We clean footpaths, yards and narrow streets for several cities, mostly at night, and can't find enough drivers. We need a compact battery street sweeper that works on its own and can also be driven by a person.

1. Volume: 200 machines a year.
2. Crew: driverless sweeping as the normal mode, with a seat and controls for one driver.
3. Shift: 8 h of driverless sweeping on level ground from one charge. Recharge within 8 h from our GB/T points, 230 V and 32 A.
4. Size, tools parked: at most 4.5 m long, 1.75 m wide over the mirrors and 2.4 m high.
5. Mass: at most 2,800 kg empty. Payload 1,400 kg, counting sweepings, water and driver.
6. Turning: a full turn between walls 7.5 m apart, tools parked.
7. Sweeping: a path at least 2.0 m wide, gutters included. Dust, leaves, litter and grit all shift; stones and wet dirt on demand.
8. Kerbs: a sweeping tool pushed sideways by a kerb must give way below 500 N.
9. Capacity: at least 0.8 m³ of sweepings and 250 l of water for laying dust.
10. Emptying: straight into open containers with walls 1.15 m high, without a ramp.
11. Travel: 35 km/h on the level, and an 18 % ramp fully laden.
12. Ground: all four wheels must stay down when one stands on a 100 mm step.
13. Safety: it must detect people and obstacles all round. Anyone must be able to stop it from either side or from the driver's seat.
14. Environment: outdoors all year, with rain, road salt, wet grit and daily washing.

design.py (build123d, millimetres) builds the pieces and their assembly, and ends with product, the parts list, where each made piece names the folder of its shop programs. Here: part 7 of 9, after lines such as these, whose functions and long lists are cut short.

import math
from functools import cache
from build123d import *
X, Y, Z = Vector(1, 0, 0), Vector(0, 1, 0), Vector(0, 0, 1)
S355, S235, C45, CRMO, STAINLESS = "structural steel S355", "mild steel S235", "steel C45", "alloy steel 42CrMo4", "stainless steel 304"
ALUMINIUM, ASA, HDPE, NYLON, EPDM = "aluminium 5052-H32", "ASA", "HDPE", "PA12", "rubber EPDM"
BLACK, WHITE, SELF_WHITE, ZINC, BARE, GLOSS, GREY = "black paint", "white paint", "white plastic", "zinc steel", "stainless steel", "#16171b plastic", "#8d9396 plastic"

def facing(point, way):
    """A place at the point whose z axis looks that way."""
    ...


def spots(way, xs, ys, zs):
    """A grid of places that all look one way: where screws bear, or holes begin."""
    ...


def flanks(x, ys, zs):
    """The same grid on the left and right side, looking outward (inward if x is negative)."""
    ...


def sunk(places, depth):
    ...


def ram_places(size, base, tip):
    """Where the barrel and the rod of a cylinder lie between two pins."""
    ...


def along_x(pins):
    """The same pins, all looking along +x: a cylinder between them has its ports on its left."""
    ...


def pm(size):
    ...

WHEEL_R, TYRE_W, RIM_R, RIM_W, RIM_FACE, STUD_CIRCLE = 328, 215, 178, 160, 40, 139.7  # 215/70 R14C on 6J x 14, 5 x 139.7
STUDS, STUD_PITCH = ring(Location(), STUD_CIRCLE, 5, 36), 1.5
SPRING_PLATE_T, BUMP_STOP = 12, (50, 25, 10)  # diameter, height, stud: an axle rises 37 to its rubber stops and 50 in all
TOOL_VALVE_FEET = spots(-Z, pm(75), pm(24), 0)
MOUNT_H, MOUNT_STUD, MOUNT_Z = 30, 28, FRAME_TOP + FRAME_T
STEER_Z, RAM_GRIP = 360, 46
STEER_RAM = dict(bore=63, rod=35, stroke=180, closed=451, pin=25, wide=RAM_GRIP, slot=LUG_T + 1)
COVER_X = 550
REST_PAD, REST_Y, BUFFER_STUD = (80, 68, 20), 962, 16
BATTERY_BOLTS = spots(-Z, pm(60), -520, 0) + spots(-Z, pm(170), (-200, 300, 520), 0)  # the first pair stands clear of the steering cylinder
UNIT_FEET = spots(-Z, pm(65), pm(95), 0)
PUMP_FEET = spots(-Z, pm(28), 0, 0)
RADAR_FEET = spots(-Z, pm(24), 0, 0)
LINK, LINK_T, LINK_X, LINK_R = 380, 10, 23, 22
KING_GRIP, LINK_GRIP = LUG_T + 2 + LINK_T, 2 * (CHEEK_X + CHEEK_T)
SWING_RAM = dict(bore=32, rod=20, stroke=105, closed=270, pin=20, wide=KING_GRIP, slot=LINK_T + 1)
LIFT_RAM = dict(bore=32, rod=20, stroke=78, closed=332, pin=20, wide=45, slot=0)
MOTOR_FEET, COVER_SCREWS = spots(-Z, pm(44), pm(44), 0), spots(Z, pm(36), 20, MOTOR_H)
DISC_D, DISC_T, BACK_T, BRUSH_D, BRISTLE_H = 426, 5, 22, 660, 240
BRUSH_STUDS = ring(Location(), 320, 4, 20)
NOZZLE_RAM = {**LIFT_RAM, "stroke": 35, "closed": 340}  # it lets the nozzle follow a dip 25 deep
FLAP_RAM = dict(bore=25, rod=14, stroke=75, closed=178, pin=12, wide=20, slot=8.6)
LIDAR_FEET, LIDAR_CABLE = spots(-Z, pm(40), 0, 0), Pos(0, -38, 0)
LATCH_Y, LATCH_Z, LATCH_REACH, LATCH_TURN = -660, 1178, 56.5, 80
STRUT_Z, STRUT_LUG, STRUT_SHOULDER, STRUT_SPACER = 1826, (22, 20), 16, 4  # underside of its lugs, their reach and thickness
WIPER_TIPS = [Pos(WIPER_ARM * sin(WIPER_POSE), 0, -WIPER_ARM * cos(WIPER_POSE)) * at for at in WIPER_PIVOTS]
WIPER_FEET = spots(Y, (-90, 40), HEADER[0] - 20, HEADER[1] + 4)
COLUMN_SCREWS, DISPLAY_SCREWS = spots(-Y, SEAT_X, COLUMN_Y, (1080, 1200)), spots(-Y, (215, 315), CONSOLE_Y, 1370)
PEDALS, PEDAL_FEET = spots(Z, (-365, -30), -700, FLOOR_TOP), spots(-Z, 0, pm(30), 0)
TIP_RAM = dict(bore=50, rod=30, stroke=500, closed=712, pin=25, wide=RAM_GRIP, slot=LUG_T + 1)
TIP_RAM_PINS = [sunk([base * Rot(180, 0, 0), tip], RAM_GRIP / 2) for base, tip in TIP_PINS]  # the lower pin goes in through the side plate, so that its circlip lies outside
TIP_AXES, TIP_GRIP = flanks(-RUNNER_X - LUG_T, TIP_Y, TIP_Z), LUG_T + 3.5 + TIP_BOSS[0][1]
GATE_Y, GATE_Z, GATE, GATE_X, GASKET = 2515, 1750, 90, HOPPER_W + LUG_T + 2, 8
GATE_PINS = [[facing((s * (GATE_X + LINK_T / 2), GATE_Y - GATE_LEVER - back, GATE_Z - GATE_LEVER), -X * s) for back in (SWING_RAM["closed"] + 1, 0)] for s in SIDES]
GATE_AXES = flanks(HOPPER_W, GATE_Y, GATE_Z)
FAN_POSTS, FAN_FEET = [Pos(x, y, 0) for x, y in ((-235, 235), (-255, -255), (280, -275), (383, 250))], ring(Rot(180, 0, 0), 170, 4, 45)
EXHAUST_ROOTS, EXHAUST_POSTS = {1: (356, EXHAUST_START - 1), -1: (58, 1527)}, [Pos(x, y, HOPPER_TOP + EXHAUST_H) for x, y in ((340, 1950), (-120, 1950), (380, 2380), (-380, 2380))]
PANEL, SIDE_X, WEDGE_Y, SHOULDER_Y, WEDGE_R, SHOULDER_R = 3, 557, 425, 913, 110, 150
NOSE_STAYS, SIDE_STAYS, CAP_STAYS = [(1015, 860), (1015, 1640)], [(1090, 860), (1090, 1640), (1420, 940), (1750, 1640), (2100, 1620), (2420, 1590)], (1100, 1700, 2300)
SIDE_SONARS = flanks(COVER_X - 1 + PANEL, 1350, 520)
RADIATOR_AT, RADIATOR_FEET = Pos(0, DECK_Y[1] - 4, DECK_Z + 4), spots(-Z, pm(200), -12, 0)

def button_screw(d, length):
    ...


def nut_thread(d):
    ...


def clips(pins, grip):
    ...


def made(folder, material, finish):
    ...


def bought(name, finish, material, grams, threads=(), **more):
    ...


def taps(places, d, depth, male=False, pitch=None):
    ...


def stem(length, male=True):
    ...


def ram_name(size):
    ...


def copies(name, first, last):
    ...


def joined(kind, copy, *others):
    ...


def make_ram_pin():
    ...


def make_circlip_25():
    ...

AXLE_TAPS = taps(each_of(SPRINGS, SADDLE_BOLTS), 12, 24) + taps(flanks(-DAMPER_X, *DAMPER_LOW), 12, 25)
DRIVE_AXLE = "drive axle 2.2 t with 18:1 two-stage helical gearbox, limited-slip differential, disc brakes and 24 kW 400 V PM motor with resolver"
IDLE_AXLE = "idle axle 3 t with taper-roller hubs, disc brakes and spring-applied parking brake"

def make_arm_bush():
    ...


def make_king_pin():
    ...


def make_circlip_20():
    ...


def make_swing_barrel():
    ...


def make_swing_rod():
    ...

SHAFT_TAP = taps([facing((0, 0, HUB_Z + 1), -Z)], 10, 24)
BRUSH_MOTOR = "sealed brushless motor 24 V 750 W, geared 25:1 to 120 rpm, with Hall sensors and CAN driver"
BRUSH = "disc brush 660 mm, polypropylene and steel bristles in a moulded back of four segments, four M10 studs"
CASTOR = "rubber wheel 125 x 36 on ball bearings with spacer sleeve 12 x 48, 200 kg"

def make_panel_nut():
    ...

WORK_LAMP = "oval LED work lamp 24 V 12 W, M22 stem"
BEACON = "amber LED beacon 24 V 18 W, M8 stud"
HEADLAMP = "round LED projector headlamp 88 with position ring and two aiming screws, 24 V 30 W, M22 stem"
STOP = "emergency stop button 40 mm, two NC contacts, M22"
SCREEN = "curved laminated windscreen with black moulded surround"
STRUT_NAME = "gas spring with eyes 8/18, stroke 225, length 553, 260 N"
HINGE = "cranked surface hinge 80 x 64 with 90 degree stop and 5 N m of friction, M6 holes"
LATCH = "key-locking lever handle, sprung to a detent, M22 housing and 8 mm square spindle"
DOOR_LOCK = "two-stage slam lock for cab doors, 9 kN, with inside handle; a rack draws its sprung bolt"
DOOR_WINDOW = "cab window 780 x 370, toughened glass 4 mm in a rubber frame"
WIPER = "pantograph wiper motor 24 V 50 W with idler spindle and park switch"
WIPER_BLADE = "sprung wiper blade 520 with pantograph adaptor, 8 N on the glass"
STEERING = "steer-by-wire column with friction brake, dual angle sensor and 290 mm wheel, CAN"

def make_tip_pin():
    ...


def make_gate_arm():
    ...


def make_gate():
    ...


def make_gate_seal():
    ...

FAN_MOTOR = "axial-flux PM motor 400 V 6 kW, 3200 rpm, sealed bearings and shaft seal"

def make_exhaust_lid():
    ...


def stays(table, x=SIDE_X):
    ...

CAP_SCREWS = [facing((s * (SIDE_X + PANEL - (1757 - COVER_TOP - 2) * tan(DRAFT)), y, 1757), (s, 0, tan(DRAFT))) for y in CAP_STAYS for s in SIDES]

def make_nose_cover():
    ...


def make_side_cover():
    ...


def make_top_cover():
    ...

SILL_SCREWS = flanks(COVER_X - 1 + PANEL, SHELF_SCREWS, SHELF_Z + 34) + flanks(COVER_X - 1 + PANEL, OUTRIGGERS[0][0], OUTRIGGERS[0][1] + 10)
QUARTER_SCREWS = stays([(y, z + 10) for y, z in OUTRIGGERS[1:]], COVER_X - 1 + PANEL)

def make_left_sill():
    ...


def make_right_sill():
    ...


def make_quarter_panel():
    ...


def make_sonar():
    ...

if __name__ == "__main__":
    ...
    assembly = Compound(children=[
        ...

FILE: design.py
        Location() * make_exhaust_lid(),  # Exhaust lid-1
        *[at * button_screw(6, 12) for at in sunk(EXHAUST_POSTS, -2)],  # Exhaust screw
        ram_places(SWING_RAM, *along_x(GATE_PINS[0]))[0] * make_swing_barrel(),  # Swing barrel-3
        ram_places(SWING_RAM, *along_x(GATE_PINS[0]))[1] * make_swing_rod(),  # Swing rod-3
        ram_places(SWING_RAM, *along_x(GATE_PINS[1]))[0] * make_swing_barrel(),  # Swing barrel-4
        ram_places(SWING_RAM, *along_x(GATE_PINS[1]))[1] * make_swing_rod(),  # Swing rod-4
        Location() * make_gate(),  # Gate-1
        *[at * make_gate_arm() for at in spots(Z, pm(GATE_X + LINK_T / 2), 0, 0)],  # Gate arm
        *[at * make_arm_bush() for at in flanks(-GATE_X, GATE_Y, GATE_Z)],  # Arm bush
        Location() * make_gate_seal(),  # Gate seal-1
        *[at * make_king_pin() for at in GATE_AXES + sunk([pins[0] for pins in GATE_PINS], KING_GRIP / 2)],  # King pin
        *[at * make_king_pin() for at in sunk([pins[1] for pins in GATE_PINS], KING_GRIP / 2)],  # King pin
        *[at * make_circlip_20() for at in clips(GATE_AXES, KING_GRIP)],  # Circlip 20
        *[at * make_circlip_20() for at in clips(sunk([pins[0] for pins in GATE_PINS], KING_GRIP / 2), KING_GRIP)],  # Circlip 20
        *[at * make_circlip_20() for at in clips(sunk([pins[1] for pins in GATE_PINS], KING_GRIP / 2), KING_GRIP)],  # Circlip 20
        TIP_RAM_PINS[0][0] * make_ram_pin(),  # Ram pin-3
        TIP_RAM_PINS[0][1] * make_ram_pin(),  # Ram pin-4
        clips(TIP_RAM_PINS[0], RAM_GRIP)[0] * make_circlip_25(),  # Circlip 25-3
        clips(TIP_RAM_PINS[0], RAM_GRIP)[1] * make_circlip_25(),  # Circlip 25-4
        TIP_RAM_PINS[1][0] * make_ram_pin(),  # Ram pin-5
        TIP_RAM_PINS[1][1] * make_ram_pin(),  # Ram pin-6
        clips(TIP_RAM_PINS[1], RAM_GRIP)[0] * make_circlip_25(),  # Circlip 25-5
        clips(TIP_RAM_PINS[1], RAM_GRIP)[1] * make_circlip_25(),  # Circlip 25-6
        *[at * make_tip_pin() for at in TIP_AXES],  # Tip pin
        *[at * make_circlip_25() for at in clips(TIP_AXES, TIP_GRIP)],  # Circlip 25
        # covers of the rear body
        Location() * make_nose_cover(),  # Nose cover-1
        *[at * make_side_cover() for at in spots(Z, (SIDE_X, -SIDE_X - PANEL), 0, 0)],  # Side cover
        Location() * make_top_cover(),  # Top cover-1
        *[at * button_screw(6, 16) for at in stays(NOSE_STAYS + SIDE_STAYS, SIDE_X + PANEL)],  # Long cover screw
        *[at * button_screw(6, 20) for at in CAP_SCREWS],  # Panel screw
        Location() * make_left_sill(),  # Left sill-1
        SIDE_SONARS[0] * make_sonar(),  # Sonar-3
        sunk(SIDE_SONARS, PANEL)[0] * make_panel_nut(),  # Panel nut-26
        Location() * make_right_sill(),  # Right sill-1
        SIDE_SONARS[1] * make_sonar(),  # Sonar-4
        sunk(SIDE_SONARS, PANEL)[1] * make_panel_nut(),  # Panel nut-27
        *[at * make_quarter_panel() for at in spots(Z, (COVER_X - 1, 1 - COVER_X - PANEL), 0, 0)],  # Quarter panel
        *[at * button_screw(6, 16) for at in SILL_SCREWS + QUARTER_SCREWS],  # Long cover screw
    ])

    product = {
        "name": "Autowise V3 autonomous road sweeper",
        "yearly": 200,
        "pieces": {
            "Joint plate": made("joint_plate", S355, BLACK),
            "Steering anchor": made("steering_anchor", S355, BLACK),
            "Front side plate": made("front_side_plate", S355, BLACK),
            "Cross flange": made("cross_flange", S355, BLACK),
            "Front cross plate": made("front_cross_plate", S355, BLACK),
            "Spring hanger": made("spring_hanger", S355, BLACK),
            "Pivot lug": made("pivot_lug", S355, BLACK),
            "Joint gusset": made("joint_gusset", S355, BLACK),
            "Roll bulkhead": made("roll_bulkhead", S355, BLACK),
            "Bump pad": made("bump_pad", S355, BLACK),
            "Rest pad": made("rest_pad", S355, BLACK),
            "King lug": made("king_lug", S355, BLACK),
            "Nose plate": made("nose_plate", S355, BLACK),
            "Swing anchor": made("swing_anchor", S355, BLACK),
            "Nose deck": made("nose_deck", S235, BLACK),
            "Mount pad": made("mount_pad", S355, BLACK),
            "Duct bar": made("duct_bar", S235, BLACK),
            "Duct": made("duct", S235, BLACK),
            "Mudguard": made("mudguard", S235, BLACK),
            "Tool valves": bought("six-section proportional valve block with lock valves, reliefs at 50 bar, but on both swing sections at 25 bar (rod side) and 18 bar (piston side) between lock valve and cylinder, with make-up valves, float with counter-pressure and CAN drivers, 24 V, G1/4", "blackened steel", "steel", 14000, taps(TOOL_VALVE_FEET, 8, 18)),
            "Keeper screw": {"bought": "ISO4762 M8x20"},
            "Pivot bush": bought("flanged composite bush 40 x 44 x 26, flange 53", "tin-plated steel", "steel strip with bronze and PTFE lining", 65),
            "Steering barrel": bought(ram_name(STEER_RAM), BLACK, "steel", 6500),
            "Steering rod": bought(ram_name(STEER_RAM), "chrome", "steel, hard chromed", 4200),
            "Yoke plate": made("yoke_plate", S355, BLACK),
            "Steering arm": made("steering_arm", S355, BLACK),
            "Yoke ear": made("yoke_ear", S355, BLACK),
            "Trunnion": made("trunnion", CRMO, "ground steel"),
            "Trunnion bolt": {"bought": "ISO4762 M16x45"},
            "Pivot pin": made("pivot_pin", CRMO, "ground steel"),
            "Sensor magnet": bought("diametric ring magnet 20 x 5 for the angle sensor", "nickel", "NdFeB", 11),
            "Sensor bridge": made("sensor_bridge", S235, ZINC),
            "Angle sensor": bought("dual-channel contactless absolute angle sensor, CAN, 24 V, IP69K", "black plastic", "PBT", 90, taps(spots(Z, pm(18), 0, 0), 5, 12)),
            "Angle sensor screw": {"bought": "ISO4762 M5x12"},
            "Sensor bridge screw": {"bought": "ISO4762 M8x20"},
            "Steering lock": made("steering_lock", S355, "red paint"),
            "Lock bolt": {"bought": "ISO4017 M16x30"},
            "Ram pin": made("ram_pin", C45, ZINC),
            "Circlip 25": bought("shaft circlip DIN 471 25 x 1.2, groove 23.9 x 1.3", "blackened steel", "spring steel", 2, flexible=True),
            "Trunnion housing": made("trunnion_housing", S355, BLACK),
            "Second bulkhead": made("second_bulkhead", S355, BLACK),
            "Front bulkhead": made("front_bulkhead", S355, BLACK),
            "Rear side plate": made("rear_side_plate", S355, BLACK),
            "Battery tray": made("battery_tray", S355, BLACK),
            "Spring bearer": made("spring_bearer", S355, BLACK),
            "Ram bearer": made("ram_bearer", S355, BLACK),
            "Bumper plate": made("bumper_plate", S355, BLACK),
            "Ram lug": made("ram_lug", S355, BLACK),
            "Tower tube": made("tower_tube", S355, BLACK),
            "Tip boss": made("tip_boss", S355, BLACK),
            "Roll stop": made("roll_stop", S355, BLACK),
            "Lock lug": made("lock_lug", S355, BLACK),
            "Riser stand": made("riser_stand", S355, BLACK),
            "Spigot": made("spigot", S235, BLACK),
            "Tank shelf": made("tank_shelf", S235, BLACK),
            "Outrigger": made("outrigger", S235, BLACK),
            "Tail post": made("tail_post", S235, BLACK),
            "Corner panel": made("corner_panel", S235, BLACK),
            "Striker": made("striker", S235, BLACK),
            "Trunnion bush": bought("wrapped composite bush 80 x 85 x 40", "tin-plated steel", "steel strip with bronze and PTFE lining", 200),
            "Tip bush": bought("flanged composite bush 25 x 28 x 16.5, flange 35", "tin-plated steel", "steel strip with bronze and PTFE lining", 20),
            "Rivet nut 6": bought("blind rivet nut M6, small countersunk head, sheet 3-5.5, stainless", BARE, "stainless steel", 4, nut_thread(6)),
            "Rivet nut 8": bought("blind rivet nut M8, small countersunk head, sheet 3-5.5, stainless", BARE, "stainless steel", 6, nut_thread(8)),
            "Hopper switch": bought("inductive safety switch, 8 mm range, 24 V, M22", "nickel", "brass", 60, stem(24)),
            "Panel nut": bought("ring nut M22 x 1.5", "black plastic", "PA66", 3, stem(6, male=False)),
            "Inlet gasket": bought("self-adhesive EPDM foam ring 174 x 220 x 10", "black foam", "EPDM foam", 25),
            "Thrust washer": bought("bronze thrust washer 80.5 x 115 x 3", "bronze", "bronze", 140),
            "Trunnion cap": made("trunnion_cap", S355, ZINC),
            "Trunnion cap bolt": {"bought": "ISO4017 M12x30"},
            "Drive axle": bought(DRIVE_AXLE, BLACK, "ductile iron", 52000, AXLE_TAPS),
            "Traction stator": bought(DRIVE_AXLE, "aluminium", "aluminium, electrical steel, copper", 34000),
            "Traction rotor": bought(DRIVE_AXLE, "steel", "steel, NdFeB", 14000),
            "Layshaft": bought(DRIVE_AXLE, "steel", "case-hardened steel", 4200),
            "Differential": bought(DRIVE_AXLE, "steel", "case-hardened steel", 13000),
            "Half shaft": bought(DRIVE_AXLE, "steel", "steel", 3900),
            "Front bearing cone": bought(DRIVE_AXLE, "ground steel", "bearing steel", 400),
            "Front hub nut": bought(DRIVE_AXLE, "steel", "steel", 140),
            "Front caliper": bought(DRIVE_AXLE, ZINC, "ductile iron", 4000),
            "Front hub": bought(DRIVE_AXLE, "steel", "ductile iron", 8500, taps(sunk(STUDS, -RIM_FACE - 26), 12, 26, male=True, pitch=STUD_PITCH)),
            "Front bearing cup": bought(DRIVE_AXLE, "ground steel", "bearing steel", 210),
            "Front hub seal": bought(DRIVE_AXLE, "black rubber", "NBR on steel", 40),
            "Leaf spring": bought("parabolic leaf spring 680 x 60, 1500 kg, with a bushed eye and a slipper eye 28", BLACK, "spring steel", 8000),
            "Spring sleeve": bought("hardened and ground steel sleeve 28 x 16.2 x 61.8", "blackened steel", "steel", 200),
            "Bump stop": bought("rubber bump stop 50 x 25 with M8 x 10 stud, 15 kN", "black rubber", "rubber on steel", 70, taps([Location()], 8, BUMP_STOP[2], male=True)),
            "Spring plate": made("spring_plate", S355, ZINC),
            "Saddle bolt": {"bought": "ISO4017 M12x60"},
            "Spring bolt": {"bought": "ISO4017 M16x110"},
            "Spring nut": {"bought": "ISO7040 M16"},
            "Damper tube": bought("telescopic damper 32 x 200, bushed eyes 12", BLACK, "steel", 1500),
            "Damper rod": bought("telescopic damper 32 x 200, bushed eyes 12", "chrome", "steel", 500),
            "Damper bolt": {"bought": "ISO4017 M12x70"},
            "Damper nut": {"bought": "ISO7040 M12"},
            "Idle axle": bought(IDLE_AXLE, BLACK, "steel", 32000, AXLE_TAPS),
            "Rear bearing cone": bought(IDLE_AXLE, "ground steel", "bearing steel", 400),
            "Rear hub nut": bought(IDLE_AXLE, "steel", "steel", 140),
            "Rear caliper": bought(IDLE_AXLE, ZINC, "ductile iron", 4500),
            "Rear hub": bought(IDLE_AXLE, "steel", "ductile iron", 8500, taps(sunk(STUDS, -RIM_FACE - 26), 12, 26, male=True, pitch=STUD_PITCH)),
            "Rear bearing cup": bought(IDLE_AXLE, "ground steel", "bearing steel", 210),
            "Rear hub seal": bought(IDLE_AXLE, "black rubber", "NBR on steel", 40),
            "Hub cap": bought(IDLE_AXLE, ZINC, "steel", 150),
            "Mud flap": made("mud_flap", EPDM, "black rubber"),
            "Flap strip": made("flap_strip", S235, ZINC),
            "Strip screw": {"bought": "ISO4017 M6x25"},
            "Front rim": bought("five-spoke wheel 6J x 14, 5 x 139.7", "#9a9ea3 paint", "steel", 10000),
            "Tyre": bought("tyre 215/70 R14C, load index 116: 1250 kg, and 1440 kg at 40 km/h", "black rubber", "rubber", 13000),
            "Wheel nut": bought("flanged wheel nut M12 x 1.5, class 10", ZINC, "steel", 28, taps([Pos(0, 0, 15)], 12, 15, pitch=STUD_PITCH)),
            "Rear rim": bought("disc wheel 6J x 14, 5 x 139.7", "#9a9ea3 paint", "steel", 10000),
            "Hopper prop": made("hopper_prop", S235, "red paint"),
            "Prop screw": {"bought": "ISO4017 M6x10"},
            "Earth terminal": bought("bare ring terminal 16 mm2, M6", "tin", "copper, tinned", 4.9),
            "Earth screw": {"bought": "ISO4762 M6x10"},
            "Link sleeve": made("link_sleeve", S355, BLACK),
            "Link plate": made("link_plate", S355, BLACK),
            "Arm bush": bought("flanged composite bush 20 x 23 x 11.5, flange 30", "tin-plated steel", "steel strip with bronze and PTFE lining", 11),
            "Nozzle barrel": bought(ram_name(NOZZLE_RAM), BLACK, "steel", 1400),
            "Nozzle rod": bought(ram_name(NOZZLE_RAM), "chrome", "steel, hard chromed", 1000),
            "Nozzle hood": made("nozzle_hood", S355, BLACK),
            "Nozzle side": made("nozzle_side", S355, BLACK),
            "Nozzle cheek": made("nozzle_cheek", S355, BLACK),
            "Flap anchor": made("flap_anchor", S355, BLACK),
            "Nozzle skirt": made("nozzle_skirt", EPDM, "black rubber"),
            "Skirt strip": made("skirt_strip", S235, ZINC),
            "Flap pipe": made("flap_pipe", S235, BLACK),
            "Flap plate": made("flap_plate", S355, BLACK),
            "Flap lever": made("flap_lever", S355, BLACK),
            "Flap pivot": {"bought": "ISO4017 M12x40"},
            "Flap barrel": bought(ram_name(FLAP_RAM), BLACK, "steel", 450),
            "Flap rod": bought(ram_name(FLAP_RAM), "chrome", "steel, hard chromed", 220),
            "Flap pin": made("flap_pin", C45, ZINC),
            "Circlip 12": bought("shaft circlip DIN 471 12 x 1, groove 11.5 x 1.1", "blackened steel", "spring steel", 0.5, flexible=True),
            "Castor sleeve": bought(CASTOR, "steel", "steel", 120),
            "Castor wheel": bought(CASTOR, "dark grey rubber", "rubber on polyamide", 520),
            "Link pin": made("link_pin", C45, ZINC),
            "Circlip 20": bought("shaft circlip DIN 471 20 x 1.2, groove 19 x 1.3", "blackened steel", "spring steel", 1.3, flexible=True),
            "Swing barrel": bought(ram_name(SWING_RAM), BLACK, "steel", 1200),
            "Swing rod": bought(ram_name(SWING_RAM), "chrome", "steel, hard chromed", 700),
            "King lever": made("king_lever", S355, BLACK),
            "King cheek": made("king_cheek", S355, BLACK),
            "King plate": made("king_plate", S355, BLACK),
            "Lift barrel": bought(ram_name(LIFT_RAM), BLACK, "steel", 1500),
            "Lift rod": bought(ram_name(LIFT_RAM), "chrome", "steel, hard chromed", 1000),
            "Knuckle plate": made("knuckle_plate", S355, BLACK),
            "Knuckle cheek": made("knuckle_cheek", S355, BLACK),
            "Head fork": made("head_fork", S355, BLACK),
            "Fork cheek": made("fork_cheek", S355, BLACK),
            "Tilt bolt": {"bought": "ISO4017 M10x16"},
            "Brush motor": bought(BRUSH_MOTOR, "#3d4c63 paint", "aluminium, steel, copper", 6200, taps(MOTOR_FEET, 8, 16) + taps(COVER_SCREWS, 6, 12)),
            "Brush shaft": bought(BRUSH_MOTOR, "steel", "steel", 900, SHAFT_TAP),
            "Motor cradle": made("motor_cradle", S355, BLACK),
            "Cradle cheek": made("cradle_cheek", S355, BLACK),
            "Motor screw": {"bought": "ISO4762 M8x20"},
            "Hub": made("hub", C45, ZINC),
            "End washer": made("end_washer", S235, ZINC),
            "End bolt": {"bought": "ISO4017 M10x25"},
            "Brush plate": made("brush_plate", S355, "#3a3b3d paint"),
            "Hub bolt": {"bought": "ISO4017 M8x16"},
            "Brush back": bought(BRUSH, "#6f7468 plastic", "PP", 2000, taps(sunk(BRUSH_STUDS, -DISC_T - 14), 10, 14, male=True)),
            "Bristles": bought(BRUSH, "#60666d plastic", "PP and spring steel", 4500),
            "Brush nut": {"bought": "ISO7040 M10"},
            "Motor cover": made("motor_cover", STAINLESS, BLACK),
            "Jet pipe": made("jet_pipe", STAINLESS, BLACK),
            "Water jet": bought("flat-fan spray nozzle with strainer, M8, 0.3 l/min at 3 bar", "white plastic", "POM", 14, taps([facing((0, 0, -9), -Z)], 8, 9)),
            "Suction jet": bought("full-cone spray nozzle with hose barb, M22 bulkhead thread, 0.4 l/min at 3 bar", "brass", "brass", 60, stem(14)),
            "Jet nut": bought("ring nut M22 x 1.5", "black plastic", "PA66", 3, stem(6, male=False)),
            "Cover screw": {"bought": "ISO7380 M6x12"},
            "King pin": made("king_pin", C45, ZINC),
            "Floor pan": made("floor_pan", S235, BLACK),
            "Seat well": made("seat_well", S235, BLACK),
            "Well back": made("well_back", S235, BLACK),
            "Stand rib": made("stand_rib", S235, BLACK),
            "Heel nut": bought("blind rivet nut M8, small countersunk head, sheet 3-5.5, stainless", BARE, "stainless steel", 6, nut_thread(8)),
            "Heel screw": {"bought": "ISO4017 M8x20"},
            "Floor beam": made("floor_beam", S355, BLACK),
            "Cab leg": made("cab_leg", S235, BLACK),
            "Cab foot": made("cab_foot", S235, BLACK),
            "Front pillar": made("front_pillar", S355, BLACK),
            "Hinge pillar": made("hinge_pillar", S355, BLACK),
            "Rear pillar": made("rear_pillar", S355, BLACK),
            "Front wall": made("front_wall", S235, BLACK),
            "Fascia bracket": made("fascia_bracket", S235, BLACK),
            "Rear wall": made("rear_wall", S235, "#55595d paint"),
            "Strap lug": made("strap_lug", S235, BLACK),
            "Roof rail": made("roof_rail", S355, BLACK),
            "Strut lug": made("strut_lug", S235, BLACK),
            "Header": made("header", S355, BLACK),
            "Roof bow": made("roof_bow", S235, BLACK),
            "Roof tab": made("roof_tab", S235, BLACK),
            "Roof nut": bought("blind rivet nut M8, small countersunk head, sheet 3-5.5, stainless", BARE, "stainless steel", 6, nut_thread(8)),
            "Lidar post": made("lidar_post", S235, BLACK),
            "Lidar plate": made("lidar_plate", S235, BLACK),
            "Floor grommet": bought("push-in rubber grommet for a 50 mm hole, 50 x 40, 5 mm panel", "black rubber", "rubber", 14, flexible=True),
            "Wall grommet": bought("push-in rubber grommet for a 30 mm hole, 30 x 24, 3 mm panel", "black rubber", "rubber", 4, flexible=True),
            "Bow grommet": bought("push-in rubber grommet for a 30 mm hole, 30 x 24, 4 mm panel", "black rubber", "rubber", 4, flexible=True),
            "Rubber mount": bought("rubber mount 70 x 30 with two M10 x 28 studs, 450 kg", "black rubber", "rubber on steel", 290, taps([Location(), facing((0, 0, MOUNT_H), -Z)], 10, MOUNT_STUD, male=True)),
            "Mount nut": {"bought": "ISO7040 M10"},
            "Water tank": made("water_tank", HDPE, "#dfe3e0 plastic"),
            "Filler cap": bought("capped hose coupling with non-return valve, on an expanding rubber plug for a 40 hole", "blue rubber", "EPDM", 90),
            "Tank outlet": bought("push-in rubber tank outlet 16 with hose barb 10", "black rubber", "EPDM", 8),
            "Tank overflow": bought("push-in rubber tank elbow 32 with hose tail, bore 24", "black rubber", "EPDM", 35),
            "Tank strap": made("tank_strap", S235, ZINC),
            "Tank pad": bought("self-adhesive firm EPDM foam pad 200 x 40 x 14", "black foam", "EPDM foam", 25),
            "Bracket screw": {"bought": "ISO4017 M8x20"},
            "Radar screw": {"bought": "ISO4762 M8x12"},
            "Air conditioner": bought("heater and air conditioner 400 V 2.5 kW", "black plastic", "PP, aluminium, copper", 26000, taps(UNIT_FEET, 8, 18)),
            "Computer": bought("driving computer with inertial unit, Ethernet switch and 5G router, 24 V 250 W", "aluminium", "aluminium", 9000, taps(UNIT_FEET, 8, 18)),
            "Seat": bought("low-profile suspension seat with belt and occupancy switch", "#26282b plastic", "steel, foam, vinyl", 24000, taps(UNIT_FEET, 8, 18)),
            "Unit screw": {"bought": "ISO4017 M8x16"},
            "Board spacer": bought("hexagon spacer M3 x 10, male-female", "nickel", "brass", 2, taps([Location()], 3, 6) + taps([Pos(0, 0, -10)], 3, 6, male=True)),
            "Stop board": made("stop_board", "FR4", "green"),
            "Board screw": {"bought": "ISO4762 M3x6"},
            "Board cover": made("board_cover", ALUMINIUM, BLACK),
            "Long cover screw": {"bought": "ISO7380 M6x16"},
            "Column stand": made("column_stand", S235, BLACK),
            "Column post": made("column_post", S235, BLACK),
            "Steering column": bought(STEERING, "black plastic", "aluminium", 3500, taps(sunk(COLUMN_SCREWS, 4), 8, 16)),
            "Steering wheel": bought(STEERING, "black plastic", "polyurethane on steel", 1300),
            "Column shroud": made("column_shroud", ASA, GREY),
            "Console stand": made("console_stand", S235, BLACK),
            "Console post": made("console_post", S235, BLACK),
            "Display": bought("15 inch touch display with vehicle controller, CAN, 24 V 25 W", "#2b343c plastic", "aluminium, glass", 2200, taps(sunk(DISPLAY_SCREWS, 4), 6, 12)),
            "Joystick": bought("two-axis Hall joystick for the brushes, CAN, M22", "black plastic", "PA66", 120, stem(20)),
            "Key switch": bought("key switch off-manual-driverless, 24 V 5 A, M22", "chrome", "zinc alloy", 70, stem(20)),
            "Stop switch": bought(STOP, "yellow plastic", "PA66", 45, stem(20)),
            "Stop button": bought(STOP, "red plastic", "PA66", 25),
            "Console shell": made("console_shell", ASA, GREY),
            "Pedal": bought("floor pedal with return spring and dual Hall sensor, 5 V", "black rubber", "steel, rubber", 700, taps(PEDAL_FEET, 8, 14)),
            "Wiper motor": bought(WIPER, "black plastic", "zinc alloy, steel", 1400, taps(WIPER_FEET, 6, 14)),
            "Wiper spindle": bought(WIPER, "steel", "steel", 70, taps([facing((0, 0, -2.8), -Z)], 5, 12)),
            "Wiper screw": {"bought": "ISO4762 M6x50"},
            "Sensor carrier": made("sensor_carrier", ALUMINIUM, BLACK),
            "Notch liner": made("notch_liner", ALUMINIUM, WHITE),
            "Corner lidar": bought("16-line near-field lidar, Ethernet, 24 V 8 W, IP67", GLOSS, "aluminium", 350, taps([facing((0, 0, 0), -Z)], 6, 12)),
            "Camera": bought("automotive camera 2 MP, GMSL2, 12 V over coax, IP69K, M22 stem", "black plastic", "aluminium", 60, stem(20)),
            "Carrier screw": {"bought": "ISO4762 M6x55"},
            "Cover nut": {"bought": "ISO7040 M6"},
            "Roof cap": made("roof_cap", ASA, SELF_WHITE),
            "Work lamp": bought(WORK_LAMP, "black plastic", "aluminium", 140, stem(20)),
            "Work lamp lens": bought(WORK_LAMP, "#c9ccd2 plastic", "PC", 15),
            "Roof screw": {"bought": "ISO7380 M8x20"},
            "Top lidar": bought("32-line 360 deg lidar, Ethernet, 24 V 12 W, IP67", "#3c434b paint", "aluminium", 1100, taps(LIDAR_FEET, 6, 14)),
            "Lidar screw": {"bought": "ISO4762 M6x20"},
            "Cab back": made("cab_back", ALUMINIUM, WHITE),
            "Pillar cover": made("pillar_cover", ALUMINIUM, BLACK),
            "Panel screw": {"bought": "ISO7380 M6x20"},
            "Rear cap": made("rear_cap", ASA, SELF_WHITE),
            "Beacon base": bought(BEACON, "black plastic", "ABS", 250, taps([Location()], 8, 20, male=True)),
            "Beacon dome": bought(BEACON, "#f08a1e plastic", "PC", 120),
            "Satellite antenna": bought("dual-band GNSS antenna, M8 stud", "white plastic", "ASA", 200, taps([Location()], 8, 20, male=True)),
            "Door seal": bought("self-adhesive EPDM foam strip 15 x 9", "black foam", "EPDM foam", 20),
            "Sill seal": bought("self-adhesive EPDM foam strip 15 x 8", "black foam", "EPDM foam", 25),
            "Mirror bracket": made("mirror_bracket", S235, BLACK),
            "Mirror socket": made("mirror_socket", S235, BLACK),
            "Mirror arm": made("mirror_arm", S235, BLACK),
            "Left mirror": bought("left mirror 135 x 250 with clamp for 16 mm tube", "#2c2e33 plastic", "PP, glass", 650),
            "Side camera": bought("wide-angle side camera in a sealed case, GMSL2", "#1d2636 plastic", "aluminium", 160, taps([facing((0, 0, 0), -Z)], 6, 12)),
            "Door hoop": made("door_hoop", S235, BLACK),
            "Door brace": made("door_brace", S235, BLACK),
            "Door glass": bought("toughened door glass 5 mm, dark tint, drilled and cut out for the window", "#23282b glass", "glass", 9500),
            "Window frame": bought(DOOR_WINDOW, "black rubber", EPDM, 450),
            "Window pane": bought(DOOR_WINDOW, "#6f7d78 glass", "glass", 2600),
            "Left door skin": made("left_door_skin", ASA, SELF_WHITE),
            "Latch housing": bought(LATCH, "black plastic", "zinc alloy", 90, stem(20)),
            "Latch handle": bought(LATCH, "black plastic", "zinc alloy", 160, taps([facing((0, 0, -LATCH_REACH - 4.8), -Z)], 5, 12)),
            "Latch tongue": made("latch_tongue", S235, ZINC),
            "Door striker": bought("two-tooth striker for a slam lock, hardened", ZINC, "steel", 160),
            "Striker nut": bought("blind rivet nut M6, small countersunk head, sheet 3-5.5, stainless", BARE, "stainless steel", 4, nut_thread(6)),
            "Striker screw": {"bought": "ISO7380 M6x20"},
            "Door lock": bought(DOOR_LOCK, ZINC, "steel", 620),
            "Door bolt": bought(DOOR_LOCK, ZINC, "steel", 130),
            "Inside handle": bought(DOOR_LOCK, "black plastic", "zinc alloy", 160),
            "Door nut": bought("blind rivet nut M8, small countersunk head, sheet 3-5.5, stainless", BARE, "stainless steel", 6, nut_thread(8)),
            "Door screw": {"bought": "ISO4762 M8x25"},
            "Spindle screw": {"bought": "ISO7380 M5x10"},
            "Fixed leaf": bought(HINGE, BLACK, "zinc alloy", 90),
            "Moving leaf": bought(HINGE, BLACK, "zinc alloy", 70),
            "Hinge screw": {"bought": "ISO7380 M6x25"},
            "Strut tube": bought(STRUT_NAME, BLACK, "steel", 190),
            "Strut rod": bought(STRUT_NAME, "chrome", "steel", 110),
            "Strut spacer": bought("polyamide spacer 8.2 x 14 x 4", "black plastic", "PA66", 0.5),
            "Strut screw": bought("shoulder screw ISO 7379 8 x 16, M6", "blackened steel", "steel", 12, taps([Pos(0, 0, -STRUT_SHOULDER)], 6, 11, male=True)),
            "Right mirror": bought("right mirror 135 x 250 with clamp for 16 mm tube", "#2c2e33 plastic", "PP, glass", 650),
            "Right door skin": made("right_door_skin", ASA, SELF_WHITE),
            "Windscreen": bought(SCREEN, "clear", "glass", 10500),
            "Screen surround": bought(SCREEN, "black rubber", "polyurethane", 900),
            "Fascia": made("fascia", ASA, GLOSS),
            "Headlamp": bought(HEADLAMP, "chrome", "aluminium, glass", 350, stem(24)),
            "Headlamp ring": bought(HEADLAMP, "white plastic", "PC", 30),
            "Front indicator": bought("oval LED indicator 52 x 30 with clear lens, 24 V 2 W, M22 stem", "#b9bcc2 plastic", "PC", 30, stem(18)),
            "Running lamp": bought("oval LED daytime running lamp 78 x 48 with smoked lens, 24 V 3 W, M22 stem", "#4a505c plastic", "PC", 45, stem(18)),
            "Lamp nut": bought("ring nut M22 x 1.5", "black plastic", "PA66", 3, stem(6, male=False)),
            "Radar": bought("77 GHz radar, CAN, 24 V 4 W", "#3f4650 plastic", "PBT", 180, taps(RADAR_FEET, 8, 12)),
            "Radar surround": made("radar_surround", NYLON, GLOSS),
            "Left ear": made("left_ear", ASA, GLOSS),
            "Right ear": made("right_ear", ASA, GLOSS),
            "Wiper blade": bought(WIPER_BLADE, BLACK, "steel", 190, taps(sunk(WIPER_TIPS, -3.3), 5, 10)),
            "Wiper rubber": bought(WIPER_BLADE, "black rubber", "rubber", 30),
            "Wiper arm": made("wiper_arm", STAINLESS, BLACK),
            "Wiper cover": made("wiper_cover", ASA, SELF_WHITE),
            "Wiper cover screw": {"bought": "ISO7380 M6x35"},
            "Battery": bought("LiFePO4 battery 400 V 100 Ah with manager, contactors, fuse, service disconnect and thermistors", "#4a4f55 paint", "steel case, cells", 350000, taps(BATTERY_BOLTS, 12, 24)),
            "Battery bolt": {"bought": "ISO4017 M12x25"},

            "Hydraulic pack": bought("hydraulic power pack 400 V 5.5 kW, 15 l/min, 160 bar, with tank, accumulator, motor controller and pressure switch that run it on demand, dual-circuit brake valve, and a hand pump for tipping and brake release without power", "#2f4f7f paint", "steel, oil", 42000, taps(UNIT_FEET, 8, 18)),
            "Water pump": bought("diaphragm pump 24 V 60 W, 4 l/min, 4 bar, with strainer and jet valves", "black plastic", "PP, steel", 1600, taps(PUMP_FEET, 6, 12)),
            "Coolant pump": bought("coolant pump 24 V 60 W", "black plastic", "PPS, steel", 1200, taps(PUMP_FEET, 6, 12)),
            "Pump screw": {"bought": "ISO4017 M6x16"},
            "Equipment deck": made("equipment_deck", S235, ZINC),
            "Power box": bought("combined 400 V power box: 40 kW traction and 8 kW fan inverters with speed and power limits set over CAN, 3 kW 24 V converter, fuses, insulation monitor", "aluminium", "aluminium", 32000, taps(UNIT_FEET, 8, 18)),
            "Charger": bought("on-board charger 6.6 kW, 230 V to 400 V", "aluminium", "aluminium", 9000, taps(UNIT_FEET, 8, 18)),
            "Valve block": bought("three-section proportional valve block for steering (with priority), tipping and gate, with reliefs, lock valves and CAN drivers, 24 V, G1/4", "blackened steel", "steel", 12000, taps(UNIT_FEET, 8, 18)),
            "Radiator": bought("radiator 480 x 330 with fan 24 V 120 W and header tank", "black paint", "aluminium", 9000, taps(RADIATOR_FEET, 8, 16)),
            "Deck screw": {"bought": "ISO4017 M8x30"},
            "Auxiliary battery": bought("AGM battery 24 V 26 Ah in a case with fuse and isolator", "black plastic", "lead, PP", 19000, taps(UNIT_FEET, 8, 18)),
            "Hopper buffer": bought("rubber buffer 68 x 20, 75 Shore A, with M10 x 16 stud, 1500 kg", "black rubber", "rubber on steel", 170, taps([Location()], 10, BUFFER_STUD, male=True)),
            "Saddle tank": made("saddle_tank", HDPE, "#dfe3e0 plastic"),
            "Saddle strap": made("saddle_strap", S235, ZINC),
            "Charging inlet": bought("GB/T 20234 charging inlet with lid, 230 V 32 A and 400 V DC 63 A", "black plastic", "PA66", 600),
            "Sonar": bought("ultrasonic sensor 0.2 to 3 m, 24 V, M22", "black plastic", "PBT", 25, stem(24)),
            "Tail lamp": bought("round LED stop and tail lamp 80, 24 V 3 W, M22 stem", "red plastic", "PC", 90, stem(20)),
            "Reversing lamp": bought("round LED reversing lamp 80, 24 V 3 W, M22 stem", "white plastic", "PC", 90, stem(20)),
            "Indicator": bought("round LED indicator 80, 24 V 3 W, M22 stem", "#f08a1e plastic", "PC", 90, stem(20)),
            "Tail pod": made("tail_pod", ASA, GLOSS),
            "Service door": made("service_door", ALUMINIUM, WHITE),
            "Tip barrel": bought(ram_name(TIP_RAM) + ", with load-holding valve", BLACK, "steel", 7500),
            "Tip rod": bought(ram_name(TIP_RAM) + ", with load-holding valve", "chrome", "steel, hard chromed", 4500),
            "Hopper belly": made("hopper_belly", STAINLESS, BARE),
            "Hopper side": made("hopper_side", STAINLESS, BARE),
            "Nose floor": made("nose_floor", STAINLESS, BARE),
            "Hopper nose": made("hopper_nose", STAINLESS, BARE),
            "Inlet pipe": made("inlet_pipe", STAINLESS, BARE),
            "Deflector": made("deflector", STAINLESS, BARE),
            "Debris screen": made("debris_screen", STAINLESS, BARE),
            "Screen rail": made("screen_rail", STAINLESS, BARE),
            "Screen pull": made("screen_pull", STAINLESS, BARE),
            "Hopper top": made("hopper_top", STAINLESS, BARE),
            "Runner": made("runner", STAINLESS, BARE),
            "Hopper rib": made("hopper_rib", STAINLESS, BARE),
            "Rib end": made("rib_end", STAINLESS, BARE),
            "Hopper bearer": made("hopper_bearer", STAINLESS, BARE),
            "Hopper foot": made("hopper_foot", STAINLESS, BARE),
            "Gate lug": made("gate_lug", STAINLESS, BARE),
            "Anchor boss": made("anchor_boss", STAINLESS, BARE),
            "Gate anchor": made("gate_anchor", STAINLESS, BARE),
            "Anchor bolt": {"bought": "ISO4017 M12x25"},
            "Cover stay": made("cover_stay", STAINLESS, BARE),
            "Top stay": made("top_stay", STAINLESS, BARE),
            "Fan inlet": made("fan_inlet", STAINLESS, BARE),
            "Fan scroll": made("fan_scroll", STAINLESS, BARE),
            "Fan post": made("fan_post", STAINLESS, BARE),
            "Fan motor": bought(FAN_MOTOR, "aluminium", "aluminium, steel, copper", 18000, taps(FAN_FEET, 8, 16)),
            "Fan shaft": bought(FAN_MOTOR, "steel", "steel", 950, SHAFT_TAP),
            "Fan lid": made("fan_lid", STAINLESS, BARE),
            "Left exhaust wall": made("left_exhaust_wall", STAINLESS, BARE),
            "Right exhaust wall": made("right_exhaust_wall", STAINLESS, BARE),
            "Exhaust post": made("exhaust_post", STAINLESS, BARE),
            "Exhaust lid": made("exhaust_lid", STAINLESS, BARE),
            "Exhaust screw": {"bought": "ISO7380 M6x12"},
            "Impeller disc": made("impeller_disc", STAINLESS, BARE),
            "Impeller blade": made("impeller_blade", STAINLESS, BARE),
            "Impeller ring": made("impeller_ring", STAINLESS, BARE),
            "Spoiler": made("spoiler", ALUMINIUM, BLACK),
            "Gate": made("gate", STAINLESS, BARE),
            "Gate arm": made("gate_arm", STAINLESS, BARE),
            "Gate seal": bought("self-adhesive soft EPDM foam frame, 22 x 12", "black foam", "EPDM foam", 110),
            "Tip pin": made("tip_pin", C45, ZINC),
            "Nose cover": made("nose_cover", ALUMINIUM, WHITE),
            "Side cover": made("side_cover", ALUMINIUM, WHITE),
            "Top cover": made("top_cover", ASA, SELF_WHITE),
            "Left sill": made("left_sill", ALUMINIUM, WHITE),
            "Right sill": made("right_sill", ALUMINIUM, WHITE),
            "Quarter panel": made("quarter_panel", ALUMINIUM, WHITE),
        },
        "bodies": {
            "front": [],
            "steering barrel": ["Steering barrel-1"],
            "steering rod": ["Steering rod-1"],
            "yoke": [*copies("Keeper screw", 5, 8), "Yoke plate-1", "Steering arm-1", *copies("Yoke ear", 1, 4), "Trunnion-1", *copies("Trunnion bolt", 1, 4), *copies("Pivot pin", 1, 2), "Sensor magnet-1",
                "Ram pin-2", "Circlip 25-2", "Trunnion cap-1", *copies("Trunnion cap bolt", 1, 3)],
            "rear": [*copies("Spring hanger", 5, 8), *copies("Rest pad", 1, 2), *copies("Mudguard", 3, 4), *copies("Keeper screw", 9, 18), "Ram pin-3", "Ram pin-5", "Circlip 25-3", "Circlip 25-5",
                *copies("Pivot lug", 1, 2), *copies("Pivot bush", 1, 2), "Steering anchor-1", "Ram pin-1", "Circlip 25-1", "Sensor bridge-1", "Angle sensor-1", *copies("Angle sensor screw", 1, 2),
                *copies("Sensor bridge screw", 1, 2), *copies("Spring sleeve", 5, 8), *copies("Bump stop", 3, 4), "Second bulkhead-1", "Front bulkhead-1", *copies("Rear side plate", 1, 2), "Battery tray-1", "Spring bearer-1", "Ram bearer-1", "Bumper plate-1",
                *copies("Ram lug", 1, 2), "Tower tube-1", *copies("Tip boss", 1, 2), "Lock lug-1", "Riser stand-1", "Spigot-1", *copies("Tank shelf", 1, 2),
                *copies("Outrigger", 1, 8), *copies("Tail post", 1, 2), *copies("Corner panel", 1, 2), "Striker-1", *copies("Tip bush", 1, 4), *copies("Rivet nut 6", 1, 20),
                *copies("Rivet nut 8", 1, 4), *copies("Rivet nut 8", 19, 22), "Hopper switch-1", "Panel nut-1", *copies("Panel nut", 15, 24), *copies("Panel nut", 26, 27), "Inlet gasket-1",
                *copies("Leaf spring", 3, 4), *copies("Spring plate", 3, 4), *copies("Saddle bolt", 11, 20), *copies("Spring bolt", 5, 8), *copies("Spring nut", 5, 8),
                *copies("Damper tube", 3, 4), *copies("Damper rod", 3, 4), *copies("Damper bolt", 3, 4), *copies("Damper nut", 3, 4), "Idle axle-1", *copies("Rear bearing cone", 1, 4),
                *copies("Rear hub nut", 1, 2), *copies("Rear caliper", 1, 2), *copies("Mud flap", 1, 2), *copies("Flap strip", 1, 2), *copies("Strip screw", 1, 4), "Hopper prop-1",
                *copies("Prop screw", 1, 2), *copies("Earth terminal", 3, 4), *copies("Earth screw", 3, 4), *copies("Cover screw", 15, 22), *copies("Tank outlet", 4, 7),
                *copies("Bracket screw", 7, 10), *copies("Unit screw", 19, 32), *copies("Long cover screw", 35, 46), *copies("Corner lidar", 4, 5), *copies("Panel screw", 15, 18),
                *copies("Fixed leaf", 5, 6), "Radar-2", "Battery-1", *copies("Battery bolt", 1, 8), "Hydraulic pack-1", "Water pump-1", "Coolant pump-1", *copies("Pump screw", 1, 4), "Equipment deck-1",
                "Power box-1", "Charger-1", "Valve block-1", "Radiator-1", *copies("Deck screw", 1, 4), "Auxiliary battery-1", *copies("Hopper buffer", 1, 2), *copies("Saddle tank", 1, 2),
                *copies("Saddle strap", 1, 2), "Charging inlet-1", *copies("Sonar", 1, 4), *copies("Tail lamp", 1, 4), *copies("Reversing lamp", 1, 2), *copies("Indicator", 1, 2), *copies("Tail pod", 1, 2),
                "Left sill-1", "Right sill-1", *copies("Quarter panel", 1, 2)],
            "traction rotor": ["Traction rotor-1"],
            "layshaft": ["Layshaft-1"],
            "front left wheel": ["Differential-1", "Front hub-1", *copies("Front bearing cup", 1, 2), "Front hub seal-1", "Front rim-1", "Tyre-1", *copies("Wheel nut", 1, 5)],
            "front right wheel": ["Half shaft-1", "Front hub-2", *copies("Front bearing cup", 3, 4), "Front hub seal-2", "Front rim-2", "Tyre-3", *copies("Wheel nut", 11, 15)],
            "rear left wheel": ["Rear hub-1", *copies("Rear bearing cup", 1, 2), "Rear hub seal-1", "Hub cap-1", "Tyre-2", *copies("Wheel nut", 6, 10), "Rear rim-1"],
            "rear right wheel": ["Rear hub-2", *copies("Rear bearing cup", 3, 4), "Rear hub seal-2", "Hub cap-2", "Tyre-4", *copies("Wheel nut", 16, 20), "Rear rim-2"],
            "nozzle upper link": ["Link sleeve-1", *copies("Link plate", 1, 2), *copies("Arm bush", 1, 4)],
            "nozzle lift barrel": ["Nozzle barrel-1"],
            "nozzle lift rod": ["Nozzle rod-1"],
            "nozzle lift": ["Link sleeve-2", *copies("Link plate", 3, 4), *copies("Arm bush", 5, 8)],
            "nozzle": ["Spigot-2", "Suction jet-1", "Jet nut-1", *copies("Rivet nut 6", 21, 24), *copies("Saddle bolt", 21, 22), *copies("Strip screw", 5, 8), "Nozzle hood-1", *copies("Nozzle side", 1, 2), *copies("Nozzle cheek", 1, 2),
                "Flap anchor-1", "Nozzle skirt-1", "Skirt strip-1", *copies("Flap pivot", 1, 2), "Flap pin-1", "Circlip 12-1", *copies("Castor sleeve", 1, 2), *copies("Link pin", 3, 4),
                *copies("Circlip 20", 3, 4)],
            "flap": ["Flap pipe-1", "Flap plate-1", "Flap lever-1", "Flap pin-2", "Circlip 12-2"],
            "flap barrel": ["Flap barrel-1"],
            "flap rod": ["Flap rod-1"],
            "left castor": ["Castor wheel-1"],
            "right castor": ["Castor wheel-2"],
            "left swing barrel": ["Swing barrel-1"],
            "left swing rod": ["Swing rod-1"],
            "left swing": [*copies("Arm bush", 9, 10), *copies("Link pin", 5, 6), *copies("Circlip 20", 5, 6), "Circlip 20-12", "King lever-1", *copies("King cheek", 1, 2), "King plate-1", "King pin-4"],
            "left upper link": ["Link sleeve-3", *copies("Link plate", 5, 6), *copies("Arm bush", 11, 14)],
            "left lift barrel": ["Lift barrel-1"],
            "left lift rod": ["Lift rod-1"],
            "left lift": ["Link sleeve-4", *copies("Link plate", 7, 8), *copies("Arm bush", 15, 18)],
            "left knuckle": [*copies("Link pin", 7, 8), *copies("Circlip 20", 7, 8), "Knuckle plate-1", *copies("Knuckle cheek", 1, 2), *copies("Tilt bolt", 1, 3)],
            "left roll": ["Head fork-1", *copies("Fork cheek", 1, 2)],
            "left pitch": [*copies("Tilt bolt", 4, 7), "Brush motor-1", "Motor cradle-1", *copies("Cradle cheek", 1, 2), *copies("Motor screw", 1, 4), "Motor cover-1", "Jet pipe-1", "Water jet-1",
                *copies("Cover screw", 1, 2)],
            "left brush": ["Brush shaft-1", "Hub-1", "End washer-1", "End bolt-1", "Brush plate-1", *copies("Hub bolt", 1, 4), "Brush back-1", "Bristles-1", *copies("Brush nut", 1, 4)],
            "right swing barrel": ["Swing barrel-2"],
            "right swing rod": ["Swing rod-2"],
            "right swing": [*copies("Arm bush", 19, 20), *copies("Link pin", 9, 10), *copies("Circlip 20", 13, 14), "Circlip 20-20", "King lever-2", *copies("King cheek", 3, 4), "King plate-2", "King pin-8"],
            "right upper link": ["Link sleeve-5", *copies("Link plate", 9, 10), *copies("Arm bush", 21, 24)],
            "right lift barrel": ["Lift barrel-2"],
            "right lift rod": ["Lift rod-2"],
            "right lift": ["Link sleeve-6", *copies("Link plate", 11, 12), *copies("Arm bush", 25, 28)],
            "right knuckle": [*copies("Link pin", 11, 12), *copies("Circlip 20", 15, 16), "Knuckle plate-2", *copies("Knuckle cheek", 3, 4), *copies("Tilt bolt", 8, 10)],
            "right roll": ["Head fork-2", *copies("Fork cheek", 3, 4)],
            "right pitch": [*copies("Tilt bolt", 11, 14), "Brush motor-2", "Motor cradle-2", *copies("Cradle cheek", 3, 4), *copies("Motor screw", 5, 8), "Motor cover-2", "Jet pipe-2", "Water jet-2",
                *copies("Cover screw", 3, 4)],
            "right brush": ["Brush shaft-2", "Hub-2", "End washer-2", "End bolt-2", "Brush plate-2", *copies("Hub bolt", 5, 8), "Brush back-2", "Bristles-2", *copies("Brush nut", 5, 8)],
            "handwheel": ["Steering wheel-1"],
            "wiper": ["Wiper spindle-1", "Spindle screw-3", "Wiper arm-1"],
            "wiper idler": ["Wiper spindle-2", "Spindle screw-4", "Wiper arm-2"],
            "left door": ["Door lock-1", "Window frame-1", "Window pane-1", *copies("Door nut", 1, 2), *copies("Door screw", 1, 2),
                *copies("Rivet nut 6", 59, 62), "Panel nut-11", "Strut lug-3", "Door hoop-1", "Door brace-1", "Door glass-1", "Left door skin-1", "Latch housing-1", *copies("Moving leaf", 1, 2),
                *copies("Hinge screw", 5, 8), "Strut spacer-2", "Strut screw-2"],
            "left latch": ["Latch handle-1", "Inside handle-1", "Spindle screw-1"],
            "left bolt": ["Door bolt-1"],
            "left strut barrel": ["Strut tube-1"],
            "left strut rod": ["Strut rod-1"],
            "right door": ["Door lock-2", "Window frame-2", "Window pane-2", *copies("Door nut", 3, 4), *copies("Door screw", 3, 4),
                *copies("Rivet nut 6", 63, 66), "Panel nut-12", "Strut lug-4", "Door hoop-2", "Door brace-2", "Door glass-2", "Latch housing-2", *copies("Moving leaf", 3, 4), *copies("Hinge screw", 13, 16),
                "Strut spacer-4", "Strut screw-4", "Right door skin-1"],
            "right latch": ["Latch handle-2", "Inside handle-2", "Spindle screw-2"],
            "right bolt": ["Door bolt-2"],
            "right strut barrel": ["Strut tube-2"],
            "right strut rod": ["Strut rod-2"],
            "blade": [*copies("Spindle screw", 5, 6), "Wiper blade-1", "Wiper rubber-1"],
            "service door": ["Panel nut-25", *copies("Long cover screw", 12, 15), *copies("Cover nut", 3, 6), "Latch housing-3", *copies("Moving leaf", 5, 6), "Service door-1"],
            "service latch": ["Latch handle-3", "Latch tongue-1", "Spindle screw-7"],
            "left tip barrel": ["Tip barrel-1"],
            "left tip rod": ["Tip rod-1"],
            "right tip barrel": ["Tip barrel-2"],
            "right tip rod": ["Tip rod-2"],
            "hopper": ["Ram pin-4", "Ram pin-6", "Circlip 25-4", *copies("Circlip 25", 6, 8), *copies("Rivet nut 6", 67, 88), "Earth terminal-6", "Earth screw-6", *copies("Circlip 20", 21, 24),
                *copies("King pin", 9, 12), *copies("Unit screw", 33, 40), *copies("Long cover screw", 16, 34), *copies("Cover nut", 7, 9), *copies("Panel screw", 19, 24), "Hopper belly-1",
                *copies("Hopper side", 1, 2), "Nose floor-1", "Hopper nose-1", "Inlet pipe-1", "Deflector-1", *copies("Screen rail", 1, 2), "Hopper top-1", *copies("Runner", 1, 2), "Hopper rib-1", *copies("Rib end", 1, 2), *copies("Hopper bearer", 1, 2),
                *copies("Hopper foot", 1, 2), *copies("Gate lug", 1, 2), *copies("Anchor boss", 1, 4), *copies("Gate anchor", 1, 2), *copies("Cover stay", 1, 16), *copies("Top stay", 1, 6), "Fan inlet-1",
                "Left exhaust wall-1", "Right exhaust wall-1", *copies("Exhaust post", 1, 4), "Exhaust lid-1", *copies("Exhaust screw", 1, 4), *copies("Anchor bolt", 1, 4),
                "Fan scroll-1", *copies("Fan post", 1, 4), "Fan motor-1", "Fan lid-1", "Spoiler-1", *copies("Tip pin", 1, 2), "Nose cover-1", *copies("Side cover", 1, 2), "Top cover-1"],
            "fan": ["Hub-3", "End washer-3", "End bolt-3", *copies("Hub bolt", 9, 12), "Fan shaft-1", "Impeller disc-1", *copies("Impeller blade", 1, 10), "Impeller ring-1"],
            "screen": ["Debris screen-1", *copies("Screen pull", 1, 2)],
            "left gate barrel": ["Swing barrel-3"],
            "left gate rod": ["Swing rod-3"],
            "right gate barrel": ["Swing barrel-4"],
            "right gate rod": ["Swing rod-4"],
            "gate": [*copies("Arm bush", 29, 30), *copies("Circlip 20", 25, 26), *copies("King pin", 13, 14), "Gate-1", *copies("Gate arm", 1, 2), "Gate seal-1"],
        },
        "joins": [
            *joined("weld", "Front side plate-1", "Joint plate-1"), *joined("weld", "Front side plate-2", "Joint plate-1"),
            *joined("weld", "Cross flange-1", *copies("Front side plate", 1, 2)), *joined("weld", "Cross flange-2", *copies("Front side plate", 1, 2)),
            *joined("weld", "Front cross plate-1", *copies("Front side plate", 1, 2), *copies("Cross flange", 1, 2)), *joined("weld", "Spring hanger-1", "Joint plate-1"),
            *joined("weld", "Spring hanger-2", "Front cross plate-1"), *joined("weld", "Spring hanger-3", "Joint plate-1"), *joined("weld", "Spring hanger-4", "Front cross plate-1"),
            *joined("weld", "Joint plate-1", "Trunnion housing-1", *copies("Joint gusset", 1, 2)), *joined("weld", "Bump pad-1", "Front side plate-1"), *joined("weld", "Bump pad-2", "Front side plate-2"),
            *joined("weld", "Roll bulkhead-1", "Trunnion housing-1", *copies("Joint gusset", 1, 2), *copies("Roll stop", 1, 2)), *joined("weld", "King lug-1", "Front cross plate-1"),
            *joined("weld", "King lug-2", "Front cross plate-1"), *joined("weld", "King lug-3", "Front cross plate-1"), *joined("weld", "King lug-4", "Front cross plate-1"),
            *joined("weld", "Nose plate-1", "Front cross plate-1"), *joined("weld", "Nose plate-2", "Front cross plate-1"), *joined("weld", "Swing anchor-1", "Front cross plate-1", "Nose plate-1"),
            *joined("weld", "Swing anchor-2", "Front cross plate-1", "Nose plate-2"), *joined("weld", "Nose deck-1", *copies("Nose plate", 1, 2)),
            *joined("weld", "Mount pad-1", "Joint plate-1", "Front side plate-1"), *joined("weld", "Mount pad-2", "Joint plate-1", "Front side plate-2"),
            *joined("weld", "Duct bar-1", *copies("Front side plate", 1, 2)), *joined("weld", "Duct bar-2", *copies("Front side plate", 1, 2)), *joined("weld", "Duct-1", *copies("Duct bar", 1, 2)),
            *joined("weld", "Mudguard-1", "Front side plate-1"), *joined("weld", "Mudguard-2", "Front side plate-2"), *joined("press", "Pivot bush-1", "Pivot lug-1"),
            *joined("press", "Pivot bush-2", "Pivot lug-2"), *joined("weld", "Steering arm-1", "Yoke plate-1"), *joined("weld", "Yoke ear-1", "Yoke plate-1"),
            *joined("weld", "Yoke ear-2", "Yoke plate-1"), *joined("weld", "Yoke ear-3", "Yoke plate-1"), *joined("weld", "Yoke ear-4", "Yoke plate-1"), *joined("glue", "Sensor magnet-1", "Pivot pin-2"),
            *joined("weld", "Front bulkhead-1", *copies("Pivot lug", 1, 2)), *joined("weld", "Steering anchor-1", "Rear side plate-2", "Second bulkhead-1", "Spring bearer-1"),
            *joined("weld", "Rear side plate-1", "Second bulkhead-1", "Front bulkhead-1"), *joined("weld", "Rear side plate-2", "Second bulkhead-1", "Front bulkhead-1"),
            *joined("weld", "Battery tray-1", *copies("Rear side plate", 1, 2)), *joined("weld", "Spring bearer-1", *copies("Rear side plate", 1, 2), "Battery tray-1"),
            *joined("weld", "Ram bearer-1", *copies("Rear side plate", 1, 2), "Battery tray-1"), *joined("weld", "Spring hanger-5", "Ram bearer-1"), *joined("weld", "Spring hanger-6", "Spring bearer-1"),
            *joined("weld", "Spring hanger-7", "Ram bearer-1"), *joined("weld", "Spring hanger-8", "Spring bearer-1"),
            *joined("weld", "Bumper plate-1", *copies("Rear side plate", 1, 2), "Battery tray-1"), *joined("weld", "Ram lug-1", "Ram bearer-1", "Bumper plate-1"),
            *joined("weld", "Ram lug-2", "Ram bearer-1", "Bumper plate-1"), *joined("weld", "Tower tube-1", *copies("Rear side plate", 1, 2)), *joined("weld", "Tip boss-1", "Rear side plate-1"),
            *joined("weld", "Tip boss-2", "Rear side plate-2"),
            *joined("weld", "Lock lug-1", "Front bulkhead-1"), *joined("weld", "Riser stand-1", "Front bulkhead-1"), *joined("weld", "Spigot-1", "Riser stand-1"),
            *joined("weld", "Mudguard-3", "Rear side plate-1"), *joined("weld", "Mudguard-4", "Rear side plate-2"), *joined("weld", "Tank shelf-1", "Rear side plate-1"),
            *joined("weld", "Tank shelf-2", "Rear side plate-2"), *joined("weld", "Outrigger-1", "Rear side plate-1"), *joined("weld", "Outrigger-2", "Rear side plate-1"),
            *joined("weld", "Outrigger-3", "Rear side plate-1"), *joined("weld", "Outrigger-4", "Rear side plate-1"), *joined("weld", "Outrigger-5", "Rear side plate-2"),
            *joined("weld", "Outrigger-6", "Rear side plate-2"), *joined("weld", "Outrigger-7", "Rear side plate-2"), *joined("weld", "Outrigger-8", "Rear side plate-2"),
            *joined("weld", "Rest pad-1", "Rear side plate-1", "Second bulkhead-1"), *joined("weld", "Rest pad-2", "Rear side plate-2", "Second bulkhead-1"), *joined("weld", "Tail post-1", "Bumper plate-1"),
            *[[f"Circlip 25-{k}", f"Ram pin-{k}", "snap"] for k in range(1, 7)],
            *joined("weld", "Tail post-2", "Bumper plate-1"), *joined("weld", "Corner panel-1", "Bumper plate-1", "Tail post-1"), *joined("weld", "Corner panel-2", "Bumper plate-1", "Tail post-2"),
            *joined("weld", "Striker-1", "Tail post-2"), *joined("press", "Trunnion bush-1", "Trunnion housing-1"), *joined("press", "Trunnion bush-2", "Trunnion housing-1"),
